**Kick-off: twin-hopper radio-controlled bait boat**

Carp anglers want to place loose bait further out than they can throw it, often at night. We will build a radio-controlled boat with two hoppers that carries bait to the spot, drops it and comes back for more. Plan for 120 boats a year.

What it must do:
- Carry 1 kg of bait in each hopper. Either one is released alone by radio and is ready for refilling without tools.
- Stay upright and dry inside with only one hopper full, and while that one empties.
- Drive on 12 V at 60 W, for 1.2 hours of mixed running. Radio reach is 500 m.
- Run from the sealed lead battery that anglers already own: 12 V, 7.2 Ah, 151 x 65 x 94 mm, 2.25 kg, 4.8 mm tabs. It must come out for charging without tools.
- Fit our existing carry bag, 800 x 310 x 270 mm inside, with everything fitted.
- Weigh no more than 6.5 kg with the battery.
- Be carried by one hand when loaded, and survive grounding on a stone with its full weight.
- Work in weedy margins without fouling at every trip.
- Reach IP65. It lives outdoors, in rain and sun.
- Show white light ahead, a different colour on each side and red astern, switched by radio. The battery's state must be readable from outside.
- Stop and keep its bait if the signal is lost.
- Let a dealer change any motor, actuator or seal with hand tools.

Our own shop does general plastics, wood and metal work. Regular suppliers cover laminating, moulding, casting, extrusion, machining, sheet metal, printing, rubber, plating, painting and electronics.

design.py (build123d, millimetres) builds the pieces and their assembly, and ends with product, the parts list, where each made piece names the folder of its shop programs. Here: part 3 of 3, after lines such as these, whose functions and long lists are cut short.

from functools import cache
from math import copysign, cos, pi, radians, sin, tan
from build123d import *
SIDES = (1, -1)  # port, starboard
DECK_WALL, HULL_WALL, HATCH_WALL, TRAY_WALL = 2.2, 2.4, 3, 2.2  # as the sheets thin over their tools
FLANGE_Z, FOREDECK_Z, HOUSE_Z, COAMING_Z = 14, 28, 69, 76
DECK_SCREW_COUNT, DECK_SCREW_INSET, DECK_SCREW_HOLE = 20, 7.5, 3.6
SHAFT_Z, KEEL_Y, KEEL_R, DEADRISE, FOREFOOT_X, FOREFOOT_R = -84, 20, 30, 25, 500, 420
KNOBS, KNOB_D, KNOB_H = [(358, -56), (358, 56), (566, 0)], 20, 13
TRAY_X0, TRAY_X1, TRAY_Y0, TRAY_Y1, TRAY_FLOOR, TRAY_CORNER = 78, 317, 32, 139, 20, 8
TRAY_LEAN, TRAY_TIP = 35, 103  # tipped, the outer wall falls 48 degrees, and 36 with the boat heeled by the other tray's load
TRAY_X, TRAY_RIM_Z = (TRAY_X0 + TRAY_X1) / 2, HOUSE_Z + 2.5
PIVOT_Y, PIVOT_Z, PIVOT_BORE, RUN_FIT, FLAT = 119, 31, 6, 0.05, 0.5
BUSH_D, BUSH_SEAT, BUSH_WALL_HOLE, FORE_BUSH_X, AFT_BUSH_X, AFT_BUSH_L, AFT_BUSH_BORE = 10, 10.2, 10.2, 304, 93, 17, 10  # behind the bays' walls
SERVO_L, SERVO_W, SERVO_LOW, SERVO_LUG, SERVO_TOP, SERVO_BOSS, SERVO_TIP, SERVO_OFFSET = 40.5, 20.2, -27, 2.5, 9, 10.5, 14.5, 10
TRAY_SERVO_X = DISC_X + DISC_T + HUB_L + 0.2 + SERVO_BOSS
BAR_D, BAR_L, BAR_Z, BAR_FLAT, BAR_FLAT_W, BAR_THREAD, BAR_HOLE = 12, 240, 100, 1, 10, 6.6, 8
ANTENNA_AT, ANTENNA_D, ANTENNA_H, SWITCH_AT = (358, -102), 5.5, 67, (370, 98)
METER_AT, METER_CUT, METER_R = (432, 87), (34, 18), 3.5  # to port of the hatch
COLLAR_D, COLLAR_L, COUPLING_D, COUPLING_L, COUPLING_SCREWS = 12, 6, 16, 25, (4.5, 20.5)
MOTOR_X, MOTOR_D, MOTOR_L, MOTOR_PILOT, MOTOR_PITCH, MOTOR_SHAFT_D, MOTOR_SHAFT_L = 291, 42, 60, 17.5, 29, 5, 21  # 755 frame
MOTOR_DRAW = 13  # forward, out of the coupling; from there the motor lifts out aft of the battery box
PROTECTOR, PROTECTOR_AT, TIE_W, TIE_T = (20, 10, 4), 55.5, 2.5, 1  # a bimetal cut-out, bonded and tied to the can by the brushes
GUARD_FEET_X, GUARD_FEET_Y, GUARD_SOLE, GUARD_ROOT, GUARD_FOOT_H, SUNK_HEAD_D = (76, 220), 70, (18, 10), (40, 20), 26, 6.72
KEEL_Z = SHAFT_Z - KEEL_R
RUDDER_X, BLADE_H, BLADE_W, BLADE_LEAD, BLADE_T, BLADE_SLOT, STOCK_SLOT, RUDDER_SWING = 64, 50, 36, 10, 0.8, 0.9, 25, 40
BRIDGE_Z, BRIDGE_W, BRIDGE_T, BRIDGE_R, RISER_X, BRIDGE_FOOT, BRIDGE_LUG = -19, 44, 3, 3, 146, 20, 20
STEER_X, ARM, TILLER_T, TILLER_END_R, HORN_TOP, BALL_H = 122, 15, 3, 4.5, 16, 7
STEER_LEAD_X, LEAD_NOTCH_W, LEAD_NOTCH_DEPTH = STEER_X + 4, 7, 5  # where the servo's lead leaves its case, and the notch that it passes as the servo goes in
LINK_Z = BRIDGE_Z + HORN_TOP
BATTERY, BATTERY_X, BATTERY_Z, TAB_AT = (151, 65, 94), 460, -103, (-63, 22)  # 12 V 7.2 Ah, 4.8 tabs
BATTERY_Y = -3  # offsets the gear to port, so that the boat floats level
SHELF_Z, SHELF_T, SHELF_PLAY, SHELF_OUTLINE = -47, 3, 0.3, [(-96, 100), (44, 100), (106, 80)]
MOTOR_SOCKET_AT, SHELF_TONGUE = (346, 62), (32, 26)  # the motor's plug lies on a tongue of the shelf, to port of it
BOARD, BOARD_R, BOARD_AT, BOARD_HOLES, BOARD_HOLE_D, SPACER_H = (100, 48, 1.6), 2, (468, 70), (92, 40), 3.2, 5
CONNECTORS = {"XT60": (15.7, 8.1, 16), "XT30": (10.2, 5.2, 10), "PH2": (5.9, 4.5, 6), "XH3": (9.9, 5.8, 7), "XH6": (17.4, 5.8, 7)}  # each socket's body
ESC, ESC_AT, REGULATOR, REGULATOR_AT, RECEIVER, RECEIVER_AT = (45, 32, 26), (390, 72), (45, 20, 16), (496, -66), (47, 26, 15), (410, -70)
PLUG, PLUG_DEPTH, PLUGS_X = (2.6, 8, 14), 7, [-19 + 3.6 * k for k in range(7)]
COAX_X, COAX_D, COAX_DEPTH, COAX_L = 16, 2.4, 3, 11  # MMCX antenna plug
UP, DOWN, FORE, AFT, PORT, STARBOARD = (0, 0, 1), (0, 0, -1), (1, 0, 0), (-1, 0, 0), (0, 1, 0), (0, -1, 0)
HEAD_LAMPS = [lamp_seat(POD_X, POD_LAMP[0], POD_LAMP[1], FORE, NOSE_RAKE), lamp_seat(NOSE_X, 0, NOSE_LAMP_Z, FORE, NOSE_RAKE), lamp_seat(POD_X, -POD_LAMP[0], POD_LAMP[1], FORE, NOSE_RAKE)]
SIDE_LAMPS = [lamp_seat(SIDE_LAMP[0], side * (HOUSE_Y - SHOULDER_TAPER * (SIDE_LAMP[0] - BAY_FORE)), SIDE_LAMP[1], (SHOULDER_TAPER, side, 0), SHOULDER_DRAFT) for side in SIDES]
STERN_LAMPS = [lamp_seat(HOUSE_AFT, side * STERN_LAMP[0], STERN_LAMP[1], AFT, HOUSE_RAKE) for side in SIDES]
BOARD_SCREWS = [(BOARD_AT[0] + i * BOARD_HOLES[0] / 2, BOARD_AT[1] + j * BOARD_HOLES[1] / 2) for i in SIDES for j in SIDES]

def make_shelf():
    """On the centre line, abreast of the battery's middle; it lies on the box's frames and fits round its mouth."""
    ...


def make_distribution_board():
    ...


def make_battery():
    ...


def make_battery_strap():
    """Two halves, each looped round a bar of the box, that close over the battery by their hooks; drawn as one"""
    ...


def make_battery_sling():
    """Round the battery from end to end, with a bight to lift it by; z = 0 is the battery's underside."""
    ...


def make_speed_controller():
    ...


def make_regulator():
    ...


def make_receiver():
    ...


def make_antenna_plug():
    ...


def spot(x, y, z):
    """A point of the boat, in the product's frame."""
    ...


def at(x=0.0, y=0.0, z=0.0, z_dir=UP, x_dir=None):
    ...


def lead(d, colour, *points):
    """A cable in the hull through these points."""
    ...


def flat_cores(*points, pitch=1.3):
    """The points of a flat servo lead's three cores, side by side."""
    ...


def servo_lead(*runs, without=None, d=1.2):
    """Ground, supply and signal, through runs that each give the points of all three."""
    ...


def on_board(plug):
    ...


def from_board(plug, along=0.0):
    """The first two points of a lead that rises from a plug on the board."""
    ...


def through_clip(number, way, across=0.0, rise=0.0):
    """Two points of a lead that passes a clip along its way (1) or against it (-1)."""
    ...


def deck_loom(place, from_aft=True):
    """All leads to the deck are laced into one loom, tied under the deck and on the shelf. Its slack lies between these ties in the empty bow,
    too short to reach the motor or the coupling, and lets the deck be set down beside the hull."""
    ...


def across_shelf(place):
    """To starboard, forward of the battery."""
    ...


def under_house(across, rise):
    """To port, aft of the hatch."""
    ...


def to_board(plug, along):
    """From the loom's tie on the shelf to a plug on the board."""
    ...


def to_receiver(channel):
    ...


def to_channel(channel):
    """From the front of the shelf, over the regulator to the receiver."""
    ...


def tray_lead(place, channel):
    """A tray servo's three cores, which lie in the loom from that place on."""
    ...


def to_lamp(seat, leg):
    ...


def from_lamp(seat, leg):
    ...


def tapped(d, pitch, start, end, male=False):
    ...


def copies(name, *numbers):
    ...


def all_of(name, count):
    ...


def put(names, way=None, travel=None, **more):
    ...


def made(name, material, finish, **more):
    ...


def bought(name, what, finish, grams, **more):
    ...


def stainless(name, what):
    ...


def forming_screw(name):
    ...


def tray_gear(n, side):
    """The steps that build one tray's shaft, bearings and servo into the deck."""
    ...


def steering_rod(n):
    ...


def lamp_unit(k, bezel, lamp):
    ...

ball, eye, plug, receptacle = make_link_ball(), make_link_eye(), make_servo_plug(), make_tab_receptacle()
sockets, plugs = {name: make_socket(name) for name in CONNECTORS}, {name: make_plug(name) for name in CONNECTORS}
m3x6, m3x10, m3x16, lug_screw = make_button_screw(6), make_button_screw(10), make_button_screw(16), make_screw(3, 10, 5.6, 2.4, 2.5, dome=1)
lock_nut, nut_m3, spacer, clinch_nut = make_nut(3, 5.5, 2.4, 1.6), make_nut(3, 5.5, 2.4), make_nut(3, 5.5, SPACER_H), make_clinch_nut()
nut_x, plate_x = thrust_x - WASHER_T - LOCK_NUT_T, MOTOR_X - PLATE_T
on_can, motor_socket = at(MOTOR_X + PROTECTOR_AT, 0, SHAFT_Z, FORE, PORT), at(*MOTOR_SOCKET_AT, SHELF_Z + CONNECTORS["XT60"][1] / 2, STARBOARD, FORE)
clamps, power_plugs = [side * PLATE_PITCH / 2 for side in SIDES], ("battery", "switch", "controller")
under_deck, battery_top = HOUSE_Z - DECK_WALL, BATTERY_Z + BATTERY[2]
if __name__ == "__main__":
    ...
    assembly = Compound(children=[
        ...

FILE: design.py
        at(BATTERY_X, 0, SHELF_Z - SHELF_T) * make_shelf(),  # Shelf-1
        at(BATTERY_X, BATTERY_Y, BATTERY_Z) * make_battery(),  # Battery-1
        at(BATTERY_X, BATTERY_Y, BATTERY_Z) * make_battery_sling(),  # Battery sling-1
        at(BATTERY_X, BATTERY_Y) * make_battery_strap(),  # Battery strap-1
        *[at(BATTERY_X + TAB_AT[0], BATTERY_Y + side * TAB_AT[1], battery_top + 0.5) * receptacle for side in SIDES],  # Battery terminal
        at(*BOARD_AT, SHELF_Z + SPACER_H) * make_distribution_board(),  # Distribution board-1
        *[at(x, y, SHELF_Z) * spacer for x, y in BOARD_SCREWS],  # Board spacer
        *[at(x, y, SHELF_Z - SHELF_T, DOWN) * m3x16 for x, y in BOARD_SCREWS],  # Board screw
        *[at(x, y, SHELF_Z + SPACER_H + BOARD[2]) * lock_nut for x, y in BOARD_SCREWS],  # Board nut
        *[on_board(name) * sockets["XT60"] for name in power_plugs],  # Power socket
        *[on_board(name) * plugs["XT60"] for name in power_plugs],  # Power plug
        on_board("regulator") * sockets["XT30"],  # Regulator socket-1
        on_board("regulator") * plugs["XT30"],  # Regulator plug-1
        on_board("meter") * sockets["PH2"],  # Meter socket-1
        on_board("meter") * plugs["PH2"],  # Meter plug-1
        on_board("signal") * sockets["XH3"],  # Signal socket-1
        on_board("signal") * plugs["XH3"],  # Signal plug-1
        on_board("lamps") * sockets["XH6"],  # Lamp socket-1
        on_board("lamps") * plugs["XH6"],  # Lamp plug-1
        at(*ESC_AT, SHELF_Z) * make_speed_controller(),  # Speed controller-1
        motor_socket * sockets["XT60"],  # Motor socket-1
        motor_socket * plugs["XT60"],  # Motor plug-1
        at(*REGULATOR_AT, SHELF_Z) * make_regulator(),  # Servo regulator-1
        at(*RECEIVER_AT, SHELF_Z) * make_receiver(),  # Receiver-1
        *[at(RECEIVER_AT[0] + x, RECEIVER_AT[1], SHELF_Z + RECEIVER[2] - PLUG_DEPTH) * plug for x in PLUGS_X],  # Servo plug
        at(RECEIVER_AT[0] + COAX_X, RECEIVER_AT[1], SHELF_Z + RECEIVER[2]) * make_antenna_plug(),  # Antenna plug-1
    ])

    motor_name = "brushed DC motor 755, 12 V 5 A, 5000 rpm, with suppression capacitors"
    tray_servo = "metal-geared standard servo 17 kg cm, 6 V, 180 degrees of travel, with potentiometer"
    steering_servo = "metal-geared standard servo 6 kg cm, 6 V, with potentiometer"
    lamp_names = [*all_of("Head lamp", 3), "Port lamp-1", "Starboard lamp-1", *all_of("Stern lamp", 2)]
    bezel_names = [*all_of("Lamp bezel", 5), *all_of("Stern bezel", 2)]
    connections = [*[(f"Power socket-{k}", f"Power plug-{k}") for k in (1, 2, 3)], *[(f"{name} socket-1", f"{name} plug-1") for name in ("Regulator", "Meter", "Signal", "Lamp")]]
    pairs = list(enumerate(SIDES, 1))
    tab_x, tab_z, switch_z = BATTERY_X + TAB_AT[0], battery_top + 16.5, under_deck - 23
    esc_aft, esc_top, motor_tab = ESC_AT[0] - ESC[0] / 2, SHELF_Z + ESC[2], MOTOR_X + MOTOR_L + 3.5
    servo_side, servo_lead_x, regulator_aft = PIVOT_Y - SERVO_W / 2, TRAY_SERVO_X - SERVO_LOW - 5, REGULATOR_AT[0] - REGULATOR[0] / 2
    socket_z, plug_y = SHELF_Z + CONNECTORS["XT60"][1] / 2, MOTOR_SOCKET_AT[1] - 1.5 * CONNECTORS["XT60"][2]
    protector = Vector(MOTOR_X + PROTECTOR_AT, (MOTOR_D + PROTECTOR[2]) / 2, SHAFT_Z + PROTECTOR[1] / 2)
    coax = Vector(RECEIVER_AT[0] + COAX_X, RECEIVER_AT[1], SHELF_Z + RECEIVER[2] + COAX_L - COAX_DEPTH)

    product = {
        "name": "Twin-hopper radio-controlled bait boat",
        "yearly": 120,
        "pieces": {
            **made("Hull", "ASA", "#17181a plastic"),
            **made("Deck", "ASA", "#ee5a1c plastic"),
            **made("Nut ring", "ABS", "grey plastic"),
            **made("Deck gasket", "foam", "black rubber"),
            **made("Hatch", "ASA", "#17181a plastic"),
            **made("Hatch liner", "ASA", "#17181a plastic"),
            **made("Tray", "ASA", "#17181a plastic"),
            **made("Hatch gasket", "foam", "black rubber"),
            **made("Stud plate", "aluminium 5052-H32", "aluminium"),
            **made("Handle bar", "aluminium 6061-T6", "aluminium"),
            **made("Handle post", "stainless steel 303", "stainless steel"),
            **made("Handle plate", "aluminium 5052-H32", "aluminium"),
            **made("Lamp bezel", "aluminium 6061-T6", "aluminium"),
            **made("Stern bezel", "aluminium 6061-T6", "aluminium"),
            **made("Tray strap", "stainless steel 316", "stainless steel"),
            **made("Tray shaft", "stainless steel 316", "stainless steel"),
            **made("Aft bush", "brass C360", "brass"),
            **made("Fore bush", "brass C360", "brass"),
            **made("Gland cap", "acetal (POM)", "white plastic"),
            **made("Bearing block", "PA12", "light grey plastic"),
            **made("Servo mount", "PA12", "light grey plastic"),
            **made("Coupler", "aluminium 6061-T6", "aluminium"),
            **made("Coupler disc", "PA12", "light grey plastic"),
            **made("Servo hub", "aluminium 6061-T6", "aluminium"),
            **made("Skeg", "PA12", "black plastic"),
            **made("Stern tube", "brass C260", "brass"),
            **made("Stern bush", "phosphor bronze", "bronze"),
            **made("Stuffing box", "phosphor bronze", "bronze"),
            **made("Propeller shaft", "stainless steel 316", "stainless steel"),
            **made("Collar", "brass C360", "brass"),
            **made("Motor bracket", "aluminium 5052-H32", "aluminium"),
            **made("Motor plate", "aluminium 5052-H32", "aluminium"),
            **made("Guard foot", "PA12", "black plastic"),
            **made("Guard", "brass C260", "black paint"),  # half-hard sheet
            **made("Rudder tube", "brass C360", "brass"),
            **made("Rudder stock", "stainless steel 316", "stainless steel"),
            **made("Rudder blade", "brass C260", "brass"),
            **made("Tiller", "brass C260", "brass"),
            **made("Servo bridge", "aluminium 5052-H32", "aluminium"),
            **made("Battery box", "ASA", "grey plastic"),
            **made("Shelf", "ABS", "grey plastic"),
            **made("Distribution board", "FR4", "green plastic"),
            **bought("Motor can", motor_name, "zinc steel", 225, material="steel",
                     threads=[tapped(4, 0.7, (side * MOTOR_PITCH / 2, 0, 0), (side * MOTOR_PITCH / 2, 0, -6)) for side in SIDES]),
            **bought("Motor rotor", motor_name, "steel", 115, material="steel"),
            **bought("Heat sink", "clip-on finned heat sink for 755 motors", "aluminium", 23, material="aluminium"),
            **bought("Motor protector", "bimetal motor protector 12 V 30 A, self-resetting; opens at 100 C, to which 5 A in it add 15 K", "zinc steel", 4, material="steel"),
            **bought("Protector tie", "cable tie 2.5 x 200, heat-stabilised", "black plastic", 0.5, material="PA6", flexible=True),
            **bought("Lip seal", "rotary shaft seal 4 x 10 x 4, NBR, stainless garter spring", "black rubber", 0.5, material="rubber NBR"),
            **bought("Thrust ring", "PTFE washer 4.3 x 14 x 1", "white plastic", 0.3, material="PTFE"),
            **bought("Coupling", "flexible jaw coupling 16 x 25, bores 4 and 5", "aluminium", 13, material="aluminium",
                     threads=[tapped(3, 0.5, (COUPLING_D / 2, 0, z), (2.5, 0, z)) for z in COUPLING_SCREWS]),
            **bought("Propeller", "three-blade boat propeller 50 mm, left-handed, M4 brass insert", "black plastic", 6, material="PA6-GF30",
                     threads=[tapped(4, 0.7, (0, 0, 0), (0, 0, -12))]),
            **bought("Tray servo case", tray_servo, "black plastic", 55),
            **bought("Tray servo output", tray_servo, "brass", 5),
            **bought("Steering servo case", steering_servo, "black plastic", 42),
            **bought("Steering servo output", steering_servo, "brass", 4, threads=[tapped(3, 0.5, (0, 0, SERVO_TIP), (0, 0, SERVO_TIP - 6))]),
            **bought("Servo horn", "double servo horn 25T, holes M3 on 30", "red paint", 3, material="aluminium",
                     threads=[tapped(3, 0.5, (0, side * ARM, HORN_TOP), (0, side * ARM, HORN_TOP - 3)) for side in SIDES]),
            **bought("Link ball", "ball link M3", "brass", 1, material="brass"),
            **bought("Link eye", "ball link M3", "black plastic", 0.5, material="PA6", threads=[tapped(3, 0.5, (18, 0, 0), (8, 0, 0))]),
            **bought("Battery", "sealed lead-acid battery 12 V 7.2 Ah", "dark grey plastic", 2250),
            **bought("Battery strap", "hook-and-loop strap 20 mm", "black fabric", 5, material="fabric", flexible=True),
            **bought("Battery sling", "battery carrying strap 20 mm", "black fabric", 7, material="fabric", flexible=True),
            **bought("Battery terminal", "insulated flat receptacle 4.8", "blue plastic", 1),
            **bought("Speed controller", "brushed speed controller 30 A, 6 to 15 V, forward and reverse", "red paint", 45),
            **bought("Servo regulator", "switching regulator module 6 V 8 A, two output leads", "blue plastic", 25),
            **bought("Receiver", "six-channel 2.4 GHz receiver with outside antenna lead", "black plastic", 15),
            **bought("Servo plug", "three-pole servo plug, keyed", "black plastic", 0.5),
            **bought("Antenna plug", "MMCX plug, straight, for RG316", "brass", 0.5),
            **bought("Power socket", "XT60 board socket, keyed, 30 A", "yellow plastic", 3.5),
            **bought("Power plug", "XT60 plug, keyed, 30 A", "yellow plastic", 3.5),
            **bought("Motor socket", "XT60 cable socket, keyed, 30 A", "yellow plastic", 3.5),
            **bought("Motor plug", "XT60 plug, keyed, 30 A", "yellow plastic", 3.5),
            **bought("Regulator socket", "XT30 board socket, keyed, 15 A", "yellow plastic", 1),
            **bought("Regulator plug", "XT30 plug, keyed, 15 A", "yellow plastic", 1),
            **bought("Meter socket", "JST PH header, two poles", "white plastic", 0.2),
            **bought("Meter plug", "JST PH plug, two poles", "white plastic", 0.2),
            **bought("Signal socket", "JST XH header, three poles", "white plastic", 0.3),
            **bought("Signal plug", "JST XH plug, three poles", "white plastic", 0.3),
            **bought("Lamp socket", "JST XH header, six poles", "white plastic", 0.6),
            **bought("Lamp plug", "JST XH plug, six poles", "white plastic", 0.6),
            **bought("Vent", "membrane vent M12x1.5, IP68, with sealing ring", "black plastic", 2, material="PA6", threads=[tapped(12, 1.5, (0, 0, 0), (0, 0, -10), male=True)]),
            **bought("Vent nut", "gland lock nut M12x1.5", "black plastic", 1, material="PA6", threads=[tapped(12, 1.5, (0, 0, 0), (0, 0, 6))]),
            **bought("Antenna", "2.4 GHz whip antenna, sealed bulkhead base M6x0.75", "black rubber", 7, threads=[tapped(6, 0.75, (0, 0, 0), (0, 0, -9), male=True)]),

            **bought("Main switch", "toggle switch 12 V 30 A, bush M12x0.75", "black plastic", 20, threads=[tapped(12, 0.75, (0, 0, 0), (0, 0, 8), male=True)]),
            **bought("Switch boot", "sealing boot with nut M12x0.75", "black rubber", 4, threads=[tapped(12, 0.75, (0, 0, 0), (0, 0, 6))]),
            **bought("Voltmeter", "sealed LCD panel voltmeter 5 to 30 V", "dark grey plastic", 10),
            **bought("Hatch knob", "star knob 20, through thread M4", "black plastic", 4, material="PA6", threads=[tapped(4, 0.7, (0, 0, 0), (0, 0, KNOB_H))]),
            **bought("Board spacer", "hexagon spacer M3 x 5, tapped through", "brass", 0.8, material="brass", threads=[tapped(3, 0.5, (0, 0, 0), (0, 0, SPACER_H))]),
            **bought("Plate washer", "thick washer 4.3 x 12 x 1.6", "stainless steel", 1.2, material="stainless steel 316"),
            **forming_screw("Servo lug screw"),
            **forming_screw("Gland screw"),
            **bought("Cable clip", "self-adhesive cable clip 5 mm", "white plastic", 0.3, material="PA6"),
            **bought("Loom tie", "cable tie mount 16 x 16, with its tie", "white plastic", 1, material="ABS"),
            "Ring insert": {"bought": "INSERT M3x4"},
            "Guard insert": {"bought": "INSERT M3x4"},
            "Bracket nut": {"bought": "CLINCH M4"},
            "Head lamp": {"bought": "LED 5", "finish": "white plastic"},
            "Port lamp": {"bought": "LED 5", "finish": "blue plastic"},
            "Starboard lamp": {"bought": "LED 5", "finish": "green plastic"},
            "Stern lamp": {"bought": "LED 5", "finish": "red plastic"},
            "Shaft seal": {"bought": "ORING 4x1.5", "material": "rubber NBR"},
            "Tray shaft seal": {"bought": "ORING 6x1.5", "material": "rubber NBR"},
            "Bush seal": {"bought": "ORING 7.5x1.5", "material": "rubber NBR"},
            "Tray buffer": {"bought": "FOOT 12x6"},
            "Tiller washer": {"bought": "NYLON M4"},
            **stainless("Hatch stud", "ISO7380 M4x25, nylon patch, bedded in sealant"),
            **stainless("Handle bolt", "ISO4762 M5x35, nylon patch"),
            **stainless("Antenna nut", "ISO4035 M6x0.75"),
            **stainless("Tray screw", "ISO7380 M3x6, nylon patch"),
            **stainless("Strap nut", "ISO4032 M3"),
            **stainless("Deck screw", "ISO7380 M3x6, nylon patch"),
            **stainless("Coupler set screw", "ISO4026 M4x5, thread lock"),
            **stainless("Thrust washer", "ISO7089 M4"),
            **stainless("Propeller nut", "ISO4035 M4, thread lock"),
            **stainless("Collar set screw", "ISO4026 M3x4, thread lock"),
            **stainless("Coupling set screw", "ISO4026 M3x6, thread lock"),
            **stainless("Motor screw", "ISO4762 M4x8, thread lock"),
            **stainless("Plate screw", "ISO4762 M4x10, thread lock"),
            **stainless("Guard bolt", "ISO10642 M3x8, nylon patch"),
            **stainless("Steering servo screw", "ISO7380 M3x6, nylon patch"),
            **stainless("Horn screw", "ISO7380 M3x6, thread lock"),
            **stainless("Link screw", "ISO7380 M3x10, thread lock"),
            **stainless("Steering rod", "ROD M3x40, thread lock"),
            **stainless("Board screw", "ISO7380 M3x16"),
            **stainless("Board nut", "ISO10511 M3"),
        },
        "bodies": {
            "hull": ["Hull-1"],
            # the thrust rings float between shaft and bearings
            "propeller": ["Propeller-1", "Propeller shaft-1", "Propeller nut-1", "Thrust washer-1", *all_of("Thrust ring", 2), "Coupling-1", *all_of("Coupling set screw", 2), "Motor rotor-1"],
            "rudder": ["Rudder stock-1", "Rudder blade-1", "Collar-1", "Collar set screw-1", "Tiller-1", *copies("Link ball", 2, 4), *copies("Link screw", 2, 4)],
            "horn": ["Steering servo output-1", "Servo horn-1", "Horn screw-1", *copies("Link ball", 1, 3), *copies("Link screw", 1, 3)],
            **{f"{name} rod": [f"Steering rod-{n}", *copies("Link eye", 2 * n - 1, 2 * n)] for n, name in ((1, "port"), (2, "starboard"))},
            **{f"{name} tray": [f"Tray-{n}", f"Tray shaft-{n}", *copies("Tray strap", 2 * n - 1, 2 * n), *[f"{piece}-{4 * n - k}" for piece in ("Tray screw", "Strap nut") for k in range(4)],
                                f"Coupler-{n}", f"Coupler set screw-{n}", f"Coupler disc-{n}", f"Servo hub-{n}", f"Tray servo output-{n}"] for n, name in ((1, "port"), (2, "starboard"))},
        },
        "joins": [
            # methacrylate adhesive, which also seals and fills; skeg, stern tube, stuffing box and motor bracket cure on one mandrel, each tray's block and mount on its greased shaft and bush
            *[[name, "Hull-1", "glue"] for name in ("Skeg-1", "Stern tube-1", "Rudder tube-1", "Motor bracket-1", "Servo bridge-1", "Battery box-1", *all_of("Guard foot", 4))],
            *[[name, "Deck-1", "glue"] for name in ("Nut ring-1", "Voltmeter-1", *all_of("Handle post", 2), *all_of("Stud plate", 3), *bezel_names,
                                                   *all_of("Servo mount", 2), *all_of("Bearing block", 2))],
            ["Stern tube-1", "Skeg-1", "glue"], ["Stuffing box-1", "Stern tube-1", "glue"], ["Rudder tube-1", "Servo bridge-1", "glue"],
            *[[f"Loom tie-{k}", seat, "glue"] for k, seat in enumerate(("Deck-1", "Deck-1", "Shelf-1", "Shelf-1"), 1)],
            ["Shelf-1", "Battery box-1", "glue"], ["Motor socket-1", "Shelf-1", "glue"], ["Hatch liner-1", "Hatch-1", "glue"],
            *[[f"Aft bush-{n}", f"Bearing block-{n}", "glue"] for n in (1, 2)],
            *[[name, seat, "glue"] for name, seat in zip(lamp_names, bezel_names)],
            # adhesive tape, whose thickness is left out
            *[[name, "Deck-1", "glue"] for name in ("Hatch gasket-1", *all_of("Tray buffer", 4))], ["Deck gasket-1", "Nut ring-1", "glue"],
            *[[name, "Shelf-1", "glue"] for name in ("Speed controller-1", "Servo regulator-1", "Receiver-1")],
            *[[f"Cable clip-{k}", seat, "glue"] for k, seat in enumerate(("Handle plate-1", "Handle plate-1", "Hull-1", "Shelf-1", "Deck-1", "Deck-1"), 1)],
            ["Stern bush-1", "Stern tube-1", "press"], ["Lip seal-1", "Stuffing box-1", "press"], ["Heat sink-1", "Motor can-1", "clamp"],
            *[[name, "Motor bracket-1", "press"] for name in all_of("Bracket nut", 2)],
            # knurled and set hot
            *[[name, "Nut ring-1", "press"] for name in all_of("Ring insert", DECK_SCREW_COUNT)],
            *[[f"Guard insert-{k}", f"Guard foot-{k}", "press"] for k in (1, 2, 3, 4)],
            *[[socket, "Distribution board-1", "solder"] for socket, _ in connections],
            # held by their spring contacts, and pulled off by hand
            *[[plug_name, socket, "press"] for socket, plug_name in connections], ["Motor plug-1", "Motor socket-1", "press"],
            *[[name, "Receiver-1", "press"] for name in ("Antenna plug-1", *all_of("Servo plug", len(PLUGS_X)))],
            *[[name, "Battery-1", "press"] for name in all_of("Battery terminal", 2)],
            *[[f"Strap nut-{k}", f"Tray strap-{(k + 1) // 2}", "weld"] for k in range(1, 9)],  # TIG tacks
            # silver solder, which leaves the ground shafts straight
            *[[f"Tray strap-{k}", f"Tray shaft-{(k + 1) // 2}", "solder"] for k in (1, 2, 3, 4)],
            ["Rudder blade-1", "Rudder stock-1", "solder"], ["Tiller-1", "Collar-1", "solder"],
            ["Battery strap-1", "Battery box-1", "tie"], ["Battery sling-1", "Battery-1", "tie"],
            ["Protector tie-1", "Motor can-1", "tie"], ["Motor protector-1", "Motor can-1", "glue"],  # heat-conducting epoxy
        ],
        "joints": [
            {"name": "propeller", "type": "hinge", "on": "hull", "moves": "propeller", "at": spot(nut_x, 0, SHAFT_Z), "axis": AFT},
            {"name": "steering", "type": "hinge", "on": "hull", "moves": "horn", "at": spot(STEER_X, 0, BRIDGE_Z), "axis": UP, "range": [-RUDDER_SWING, RUDDER_SWING]},  # set at the handset
            {"name": "rudder", "type": "hinge", "on": "hull", "moves": "rudder", "at": spot(RUDDER_X, 0, BRIDGE_Z), "axis": UP},
            # each rod has a ball at the horn too, but only swings level
            *[{"name": f"{name} rod", "type": "hinge", "on": "horn", "moves": f"{name} rod", "at": spot(STEER_X, side * ARM, LINK_Z + BALL_H / 2), "axis": UP}
              for name, side in zip(("port", "starboard"), SIDES)],
            *[{"name": f"{name} tray", "type": "hinge", "on": "hull", "moves": f"{name} tray", "at": spot(FORE_BUSH_X, side * PIVOT_Y, PIVOT_Z), "axis": [-side, 0, 0], "range": [0, TRAY_TIP]}
              for name, side in zip(("port", "starboard"), SIDES)],
        ],
        "stops": [{"joint": f"{name} tray", "at": 0, "between": [f"Tray-{n}", f"Tray buffer-{2 * n}"]} for n, name in ((1, "port"), (2, "starboard"))],
        "loops": [{"between": [f"{name} rod", "rudder"], "at": spot(RUDDER_X, side * ARM, LINK_Z + BALL_H / 2), "axis": UP, "type": "ball"}
                  for name, side in zip(("port", "starboard"), SIDES)],
        "drives": [
            {"joint": "propeller", "by": ["Motor can-1", "Motor rotor-1"], "rated": 0.08, "peak": 0.3, "speed": 30000},
            {"joint": "steering", "by": ["Steering servo case-1", "Steering servo output-1"], "rated": 0.3, "peak": 0.58, "speed": 300},
            *[{"joint": f"{name} tray", "by": [f"Tray servo case-{n}", f"Tray servo output-{n}"], "rated": 0.7, "peak": 1.67, "speed": 100}
              for n, name in ((1, "port"), (2, "starboard"))],
        ],
        "tools": [{"on": f"Tray-{n}", "at": spot(TRAY_X, side * 79, TRAY_FLOOR + TRAY_WALL), "payload_kg": 1} for n, side in pairs],
        "carries": [{"on": [f"Tray-{n}"], "newtons": 10} for n in (1, 2)],
        "balances": True,  # it floats
        # 12 V rail, 23 A at most: battery, 7.2 Ah -> XT60 plug, which also takes the charger -> 25 A fuse -> 30 A main switch, the only hard stop -> board; 2.5 mm2
        #   7.5 A self-resetting breaker -> speed controller, 30 A, receiver channel 2 -> XT60 plug -> motor protector -> motor, 5 A running and 20 A stalled; 2.5 mm2
        #     the protector carries the motor's own current at any throttle, and opens with the can at 85 C and 5 A, at 66 C and 7.5 A, and from cold at 12 A
        #     radio, rudder, trays and lamps stay alive, and it closes again as it cools
        #   5 A fuse -> servo regulator, 3.1 A in at most; 0.75 mm2
        #   0.5 A fuse -> voltmeter, and three lamp strings of 17 mA that the board's transistor switches from channel 5
        # 6 V rail, 5.1 A at most: servo regulator, 8 A -> two leads of 0.5 mm2 with 3 A plugs -> the receiver's sixth and seventh sockets
        #   steering servo, channel 1, 1 A at stall; tray servos, channels 3 and 4, 2 A each at stall; receiver, 0.1 A
        #   the speed controller's lead has no supply core, so that its own regulator stays off this rail
        # 3.3 V rail: the board's own regulator, 10 mA, for its controller, which reads the receiver's 3.3 V pulses
        # Each servo reads its own potentiometer. On loss of signal the receiver gives neutral throttle and seated trays.
        "cables": [
            lead(3.5, "red", (tab_x, BATTERY_Y + TAB_AT[1], tab_z), (tab_x, BATTERY_Y + TAB_AT[1], tab_z + 8), (420, 30, 36), (474, 50, 26), *from_board("battery", 3.6)[::-1]),
            lead(3.5, "black", (tab_x, BATTERY_Y - TAB_AT[1], tab_z), (tab_x, BATTERY_Y - TAB_AT[1], tab_z + 10), (420, -8, 44), (479, 42, 34), *from_board("battery", -3.6)[::-1]),
            *[lead(3.5, "red", (SWITCH_AT[0] + 9 * side, SWITCH_AT[1], switch_z), (SWITCH_AT[0] + 9 * side, SWITCH_AT[1], switch_z - 6), (392 + 6 * side, 94, 21 + 2 * side),
                   (450, 78 - 2 * side, 42), *deck_loom(place, False), (524, 66 + 2 * side, -27), (512, 68 + 2 * side, 2), (484, 66 + 2 * side, 16 + 2 * side),
                   *from_board("switch", 3.6 * side)[::-1]) for place, side in enumerate(SIDES)],
            *[lead(3.5, colour, *from_board("controller", along), (412, 77 - along, 8), (398, ESC_AT[1] - 1.1 * along, -4), (398, ESC_AT[1] - 1.1 * along, esc_top))
              for colour, along in (("red", 3.6), ("black", -3.6))],
            # the motor's leads are soldered on the bench, and come out with it
            *[lead(3.5, colour, (esc_aft, 82 - dx, -38), (esc_aft - 2, 82 - dx, -38), (MOTOR_SOCKET_AT[0] + dx, MOTOR_SOCKET_AT[1] + 4, socket_z), (MOTOR_SOCKET_AT[0] + dx, MOTOR_SOCKET_AT[1] + 3, socket_z))
              for colour, dx in (("yellow", 3.6), ("blue", -3.6))],
            lead(3.5, "yellow", (MOTOR_SOCKET_AT[0] + 3.6, plug_y, socket_z), (MOTOR_SOCKET_AT[0] + 3.6, plug_y - 3, socket_z), (358, 19, -56), (motor_tab + 1, 15, -74), (motor_tab, 15, SHAFT_Z + 2.4)),
            lead(3.5, "blue", (MOTOR_SOCKET_AT[0] - 3.6, plug_y, socket_z), (MOTOR_SOCKET_AT[0] - 3.6, plug_y - 1, socket_z), (protector.X - 6.5, protector.Y, -60), protector - (6.5, 0, 0)),
            lead(3.5, "blue", protector + (6.5, 0, 0), protector + (6.5, 0, 8), (motor_tab - 1, 4, -53), (motor_tab, -15, -71), (motor_tab, -15, SHAFT_Z + 2.4)),
            # like the XT60 plugs, the regulator's XT30 has minus on pin 1, at its bevelled end
            *[lead(2, colour, *from_board("regulator", 2.5 * side), (450, 48, 6 + side), (520, 42 + side, 2), *across_shelf(place), (540 - side, -58 - side, -37),
                   (regulator_aft + REGULATOR[0] + 6, REGULATOR_AT[1] - 2.5 * side, -39), (regulator_aft + REGULATOR[0], REGULATOR_AT[1] - 2.5 * side, -39))
              for place, (colour, side) in enumerate((("black", -1), ("red", 1)))],
            *[lead(1.2, colour, (METER_AT[0] + dx, METER_AT[1], HOUSE_Z - 12), (METER_AT[0] + dx, METER_AT[1], HOUSE_Z - 17), (448, 86 + dx, 44), (470, 80 + dx, 52), *deck_loom(place, False),
                   *to_board("meter", dx)) for place, colour, dx in ((15, "red", -1), (16, "black", 1))],
            # flat leads to the receiver
            *servo_lead(flat_cores((STEER_LEAD_X, -SERVO_W / 2, -41), (STEER_LEAD_X, -16, -41), (138, -28, -45), *through_clip(3, 1), (270, -48, -44), *through_clip(4, 1),
                                   (386, -53, -30), (389, -54, -12), (391, -62, -6), *to_receiver(1))),
            *servo_lead(flat_cores((405, ESC_AT[1] - ESC[1] / 2, -32), (405, ESC_AT[1] - ESC[1] / 2 - 4, -32), (416, 43, -22), (470, 42, -12), (530, 41, -14)), [across_shelf(9 + core) for core in range(3)],
                        to_channel(2), without="red"),
            *servo_lead(flat_cores((servo_lead_x, servo_side, 10), (servo_lead_x, servo_side - 6, 10), (366, 86, 26), (372, 76, 50)), *tray_lead(3, 3)),
            *servo_lead(flat_cores((servo_lead_x, -servo_side, 10), (servo_lead_x, 6 - servo_side, 10), (350, -90, 30), (333, -76, 54)), [under_house(1.3 * core - 1.3, -1.2) for core in range(3)],
                        *tray_lead(6, 4)),
            # the light channel's plug has ground on pin 3 and the signal on pin 1; pin 2 is empty
            *servo_lead([from_board("signal", along) for along in (2.5, 0, -2.5)], flat_cores((520, 78, -2), (540, 46, -12)), [across_shelf(12 + core) for core in range(3)],
                        to_channel(5), without="red"),
            *[core for channel, dy in ((6, 4), (7, -4)) for core in servo_lead(flat_cores(
                (regulator_aft, REGULATOR_AT[1] + dy, -39), (regulator_aft - 6, REGULATOR_AT[1] + dy, -39), (446, -70 + 2 * dy, -22), (424, -70 + 2 * dy, -5 + dy / 2), *to_receiver(channel), pitch=1.7),
                without="orange", d=1.6)],
            # antenna lead, RG316: 1.3 dB
            lead(2.5, "grey", (*ANTENNA_AT, HOUSE_Z - 9), (*ANTENNA_AT, HOUSE_Z - 15), (344, -94, 44), (331, -78, 56), *under_house(0, 1), *deck_loom(2), (526, 58, -32), (528, 40, -22),
                 *across_shelf(2), (520, -62, -14), (450, -70, 2), coax + (0, 0, 8), coax),
            # head lamps in series
            lead(1.1, "white", *from_lamp(HEAD_LAMPS[0], -1), (530, 76, 36), (486, 88, 40), (472, 82, 48), *deck_loom(9, False), *to_board("lamps", -6.25)),
            lead(1.1, "white", *from_lamp(HEAD_LAMPS[0], 1), (550, 54, 42), (562, 34, 38), (600, 8, 44), *to_lamp(HEAD_LAMPS[1], -1)),
            lead(1.1, "white", *from_lamp(HEAD_LAMPS[1], 1), (600, -8, 44), (562, -34, 38), (550, -54, 42), *to_lamp(HEAD_LAMPS[2], -1)),
            lead(1.1, "black", *from_lamp(HEAD_LAMPS[2], 1), (545, -66, 42), (560, -36, 46), (562, 20, 50), (530, 74, 33), (486, 86, 38), (471, 80, 47), *deck_loom(10, False), *to_board("lamps", -3.75)),
            # side lamps in series
            lead(1.1, "blue", *from_lamp(SIDE_LAMPS[0], 1), (386, 104, 40), (384, 84, 38), (378, 78, 48), *deck_loom(11), *to_board("lamps", -1.25)),
            lead(1.1, "green", *from_lamp(SIDE_LAMPS[0], -1), (372, 109, 48), (352, 108, 52), (333, 76, 58), *through_clip(6, -1, 1.7), *through_clip(5, -1, 1.7), (334, -76, 60), (362, -90, 52),
                 *to_lamp(SIDE_LAMPS[1], 1)),
            lead(1.1, "black", *from_lamp(SIDE_LAMPS[1], -1), (376, -92, 46), (336, -76, 56), *under_house(-1.7, 0), *deck_loom(12), *to_board("lamps", 1.25)),
            # stern lamps in series, through the spine
            lead(1.1, "red", *from_lamp(STERN_LAMPS[0], 1), (68, 84, 45), (70, 34, 48), (100, 14, 53), *through_clip(1, 1, 0.7), *through_clip(2, 1, 0.7), (300, 10, 54), (330, 36, 52), (360, 72, 52),
                 *deck_loom(13), *to_board("lamps", 3.75)),
            lead(1.1, "red", *from_lamp(STERN_LAMPS[0], -1), (63, 88, 42), (60, 0, 42), (63, -88, 42), *to_lamp(STERN_LAMPS[1], 1)),
            lead(1.1, "black", *from_lamp(STERN_LAMPS[1], -1), (68, -84, 45), (70, -34, 48), (100, -14, 53), *through_clip(1, 1, -0.7), *through_clip(2, 1, -0.7), (300, 8, 54), (332, 35, 52), (361, 70, 52),
                 *deck_loom(14), *to_board("lamps", 6.25)),
        ],
        "order": [
            put("Hull-1"),
            put("Skeg-1", DOWN, 60),
            {"group": "stern tube", "steps": [put("Stern tube-1"), put("Stern bush-1", AFT, 15)]},
            put("@stern tube", AFT, 240),
            {"group": "stuffing box", "steps": [put("Stuffing box-1"), put("Lip seal-1", FORE, 10)]},
            put("@stuffing box", path=[[12, 0, 0], [0, 0, 120]]),
            {"group": "motor bracket", "steps": [put("Motor bracket-1"), put(all_of("Bracket nut", 2), AFT, 10)]},
            put("@motor bracket", UP, 130),
            put("Rudder tube-1", DOWN, 110),
            put("Servo bridge-1", UP, 70),
            # both tubes are packed with grease while they are open at both ends, now and at the yearly service, so no pressure comes on their seals
            {"group": "propeller shaft", "steps": [put("Propeller shaft-1"), put("Propeller nut-1", AFT, 20), put("Propeller-1", AFT, 20),
                                                   put("Thrust washer-1", FORE, 180), put("Thrust ring-1", FORE, 180)]},
            put("@propeller shaft", AFT, 260),
            put("Thrust ring-2", path=[[15, 0, 0], [0, 0, 120]]),
            put("Coupling-1", path=[[15, 0, 0], [0, 0, 120]]),
            {"group": "motor", "steps": [put(["Motor can-1", "Motor rotor-1"]), put("Motor plate-1", AFT, 30), put(all_of("Motor screw", 2), AFT, 30), put("Heat sink-1", FORE, 60),
                                         put("Motor protector-1", PORT, 10), put("Protector tie-1", in_place="tied")]},
            put("@motor", path=[[MOTOR_DRAW, 0, 0], [0, 0, 130]]),
            put(all_of("Plate washer", 2), FORE, 15), put(all_of("Plate screw", 2), FORE, 15), put(all_of("Coupling set screw", 2), UP, 10),
            {"group": "rudder", "steps": [put("Rudder stock-1"), put("Rudder blade-1", DOWN, 30)]},
            put("@rudder", DOWN, 120),
            put("Shaft seal-1", UP, 15), put("Tiller washer-1", UP, 15),
            {"group": "tiller", "steps": [put("Collar-1"), put("Tiller-1", UP, 10)]},
            put("@tiller", UP, 30), put("Collar set screw-1", FORE, 10),
            put(["Steering servo case-1", "Steering servo output-1"], UP, 60), put(all_of("Steering servo screw", 4), UP, 20),
            put("Servo horn-1", UP, 20), put("Horn screw-1", UP, 20),
            steering_rod(1), put("@steering rod 1", UP, 20), steering_rod(2), put("@steering rod 2", UP, 20), put(all_of("Link screw", 4), UP, 20),
            # the grille holds its feet in their places while they cure
            {"group": "guard", "steps": [
                put("Guard-1"),
                *[step for k in (1, 2, 3, 4) for step in ({"group": f"foot {k}", "steps": [put(f"Guard foot-{k}"), put(f"Guard insert-{k}", DOWN, 10)]}, put(f"@foot {k}", UP, 15))],
                put(all_of("Guard bolt", 4), DOWN, 15)]},
            put("@guard", DOWN, 40),
            put("Battery box-1", UP, 130),
            {"group": "board", "steps": [put("Distribution board-1"), put([socket for socket, _ in connections], UP, 10)]},
            {"group": "shelf", "steps": [
                put("Shelf-1"), put(all_of("Board screw", 4), DOWN, 20), put(all_of("Board spacer", 4), UP, 20), put("@board", UP, 20), put(all_of("Board nut", 4), UP, 20),
                put(["Speed controller-1", "Motor socket-1", "Servo regulator-1", "Receiver-1", "Cable clip-4", *copies("Loom tie", 3, 4)], UP, 30)]},
            put("@shelf", UP, 70), put("Motor plug-1", STARBOARD, 15), put("Cable clip-3", UP, 70),
            {"group": "battery", "steps": [put("Battery-1"), put("Battery sling-1", in_place="tied"), put(all_of("Battery terminal", 2), UP, 20)]},
            put("@battery", UP, 130), put("Battery strap-1", in_place="threaded"),
            {"group": "deck", "steps": [
                put("Deck-1"),
                {"group": "nut ring", "steps": [put("Nut ring-1"), put(all_of("Ring insert", DECK_SCREW_COUNT), DOWN, 10)]}, put("@nut ring", DOWN, 20),
                *[step for n, side in pairs for step in tray_gear(n, side)],
                *[step for k, names in enumerate(zip(bezel_names, lamp_names)) for step in lamp_unit(k, *names)],
                *[step for n in (1, 2, 3) for step in ({"group": f"stud {n}", "steps": [put(f"Stud plate-{n}"), put(f"Hatch stud-{n}", DOWN, 30)]}, put(f"@stud {n}", DOWN, 105))],
                put("Handle plate-1", DOWN, 75), put(all_of("Handle post", 2), UP, 30), put("Handle bar-1", UP, 30), put(all_of("Handle bolt", 2), DOWN, 105),
                put("Antenna-1", UP, 20), put("Antenna nut-1", DOWN, 15), put("Main switch-1", DOWN, 95), put("Switch boot-1", UP, 30), put("Voltmeter-1", UP, 20),
                put("Vent-1", UP, 20), put("Vent nut-1", DOWN, 15), put([*copies("Cable clip", 1, 2, 5, 6), *copies("Loom tie", 1, 2)], DOWN, 70), put("Hatch gasket-1", UP, 30),
                put("Deck gasket-1", DOWN, 15)]},
            # everything is plugged from above and the loom is tied to the shelf, with the deck upside down to port of the hull
            put([*all_of("Servo plug", len(PLUGS_X)), "Antenna plug-1", *[plug_name for _, plug_name in connections]], UP, 50),
            put("@deck", UP, 80), put(all_of("Deck screw", DECK_SCREW_COUNT), DOWN, 12),
            put(all_of("Tray", 2), UP, 70), put(all_of("Tray screw", 8), UP, 60),
            {"group": "hatch", "steps": [put("Hatch-1"), put("Hatch liner-1", DOWN, 20)]},
            put("@hatch", UP, 40), put(all_of("Hatch knob", 3), UP, 25),
        ],
        "show": [
            {"light": True, "seconds": 0.4},
            {"move": {"propeller": 1080, "steering": RUDDER_SWING}, "seconds": 1, "steady": True},
            {"move": {"propeller": 2160, "steering": -RUDDER_SWING}, "seconds": 1, "steady": True},
            {"move": {"propeller": 2520, "steering": 0}, "seconds": 0.5},
            {"move": {"starboard tray": TRAY_TIP}, "seconds": 1.2},
            {"move": {"starboard tray": 0, "port tray": TRAY_TIP}, "seconds": 1.2},
            {"move": {"port tray": 0, "propeller": 3600}, "seconds": 1.2},
        ],
        "spec": {"size": [785, 300, None], "grams": 5840, "volts": 12, "watts": 60, "run_hours": 1.2, "ip": 65, "use": "vehicle, outdoor, wet",
                 "loads": [{"on": "Handle bar-1", "newtons": 77, "way": UP, "at": spot(TRAY_X, 0, BAR_Z)},
                           {"on": "Guard-1", "newtons": 77, "way": UP, "at": spot(GUARD_FEET_X[0], 0, KEEL_Z)}]},  # the loaded boat carried, and aground on a stone
    }
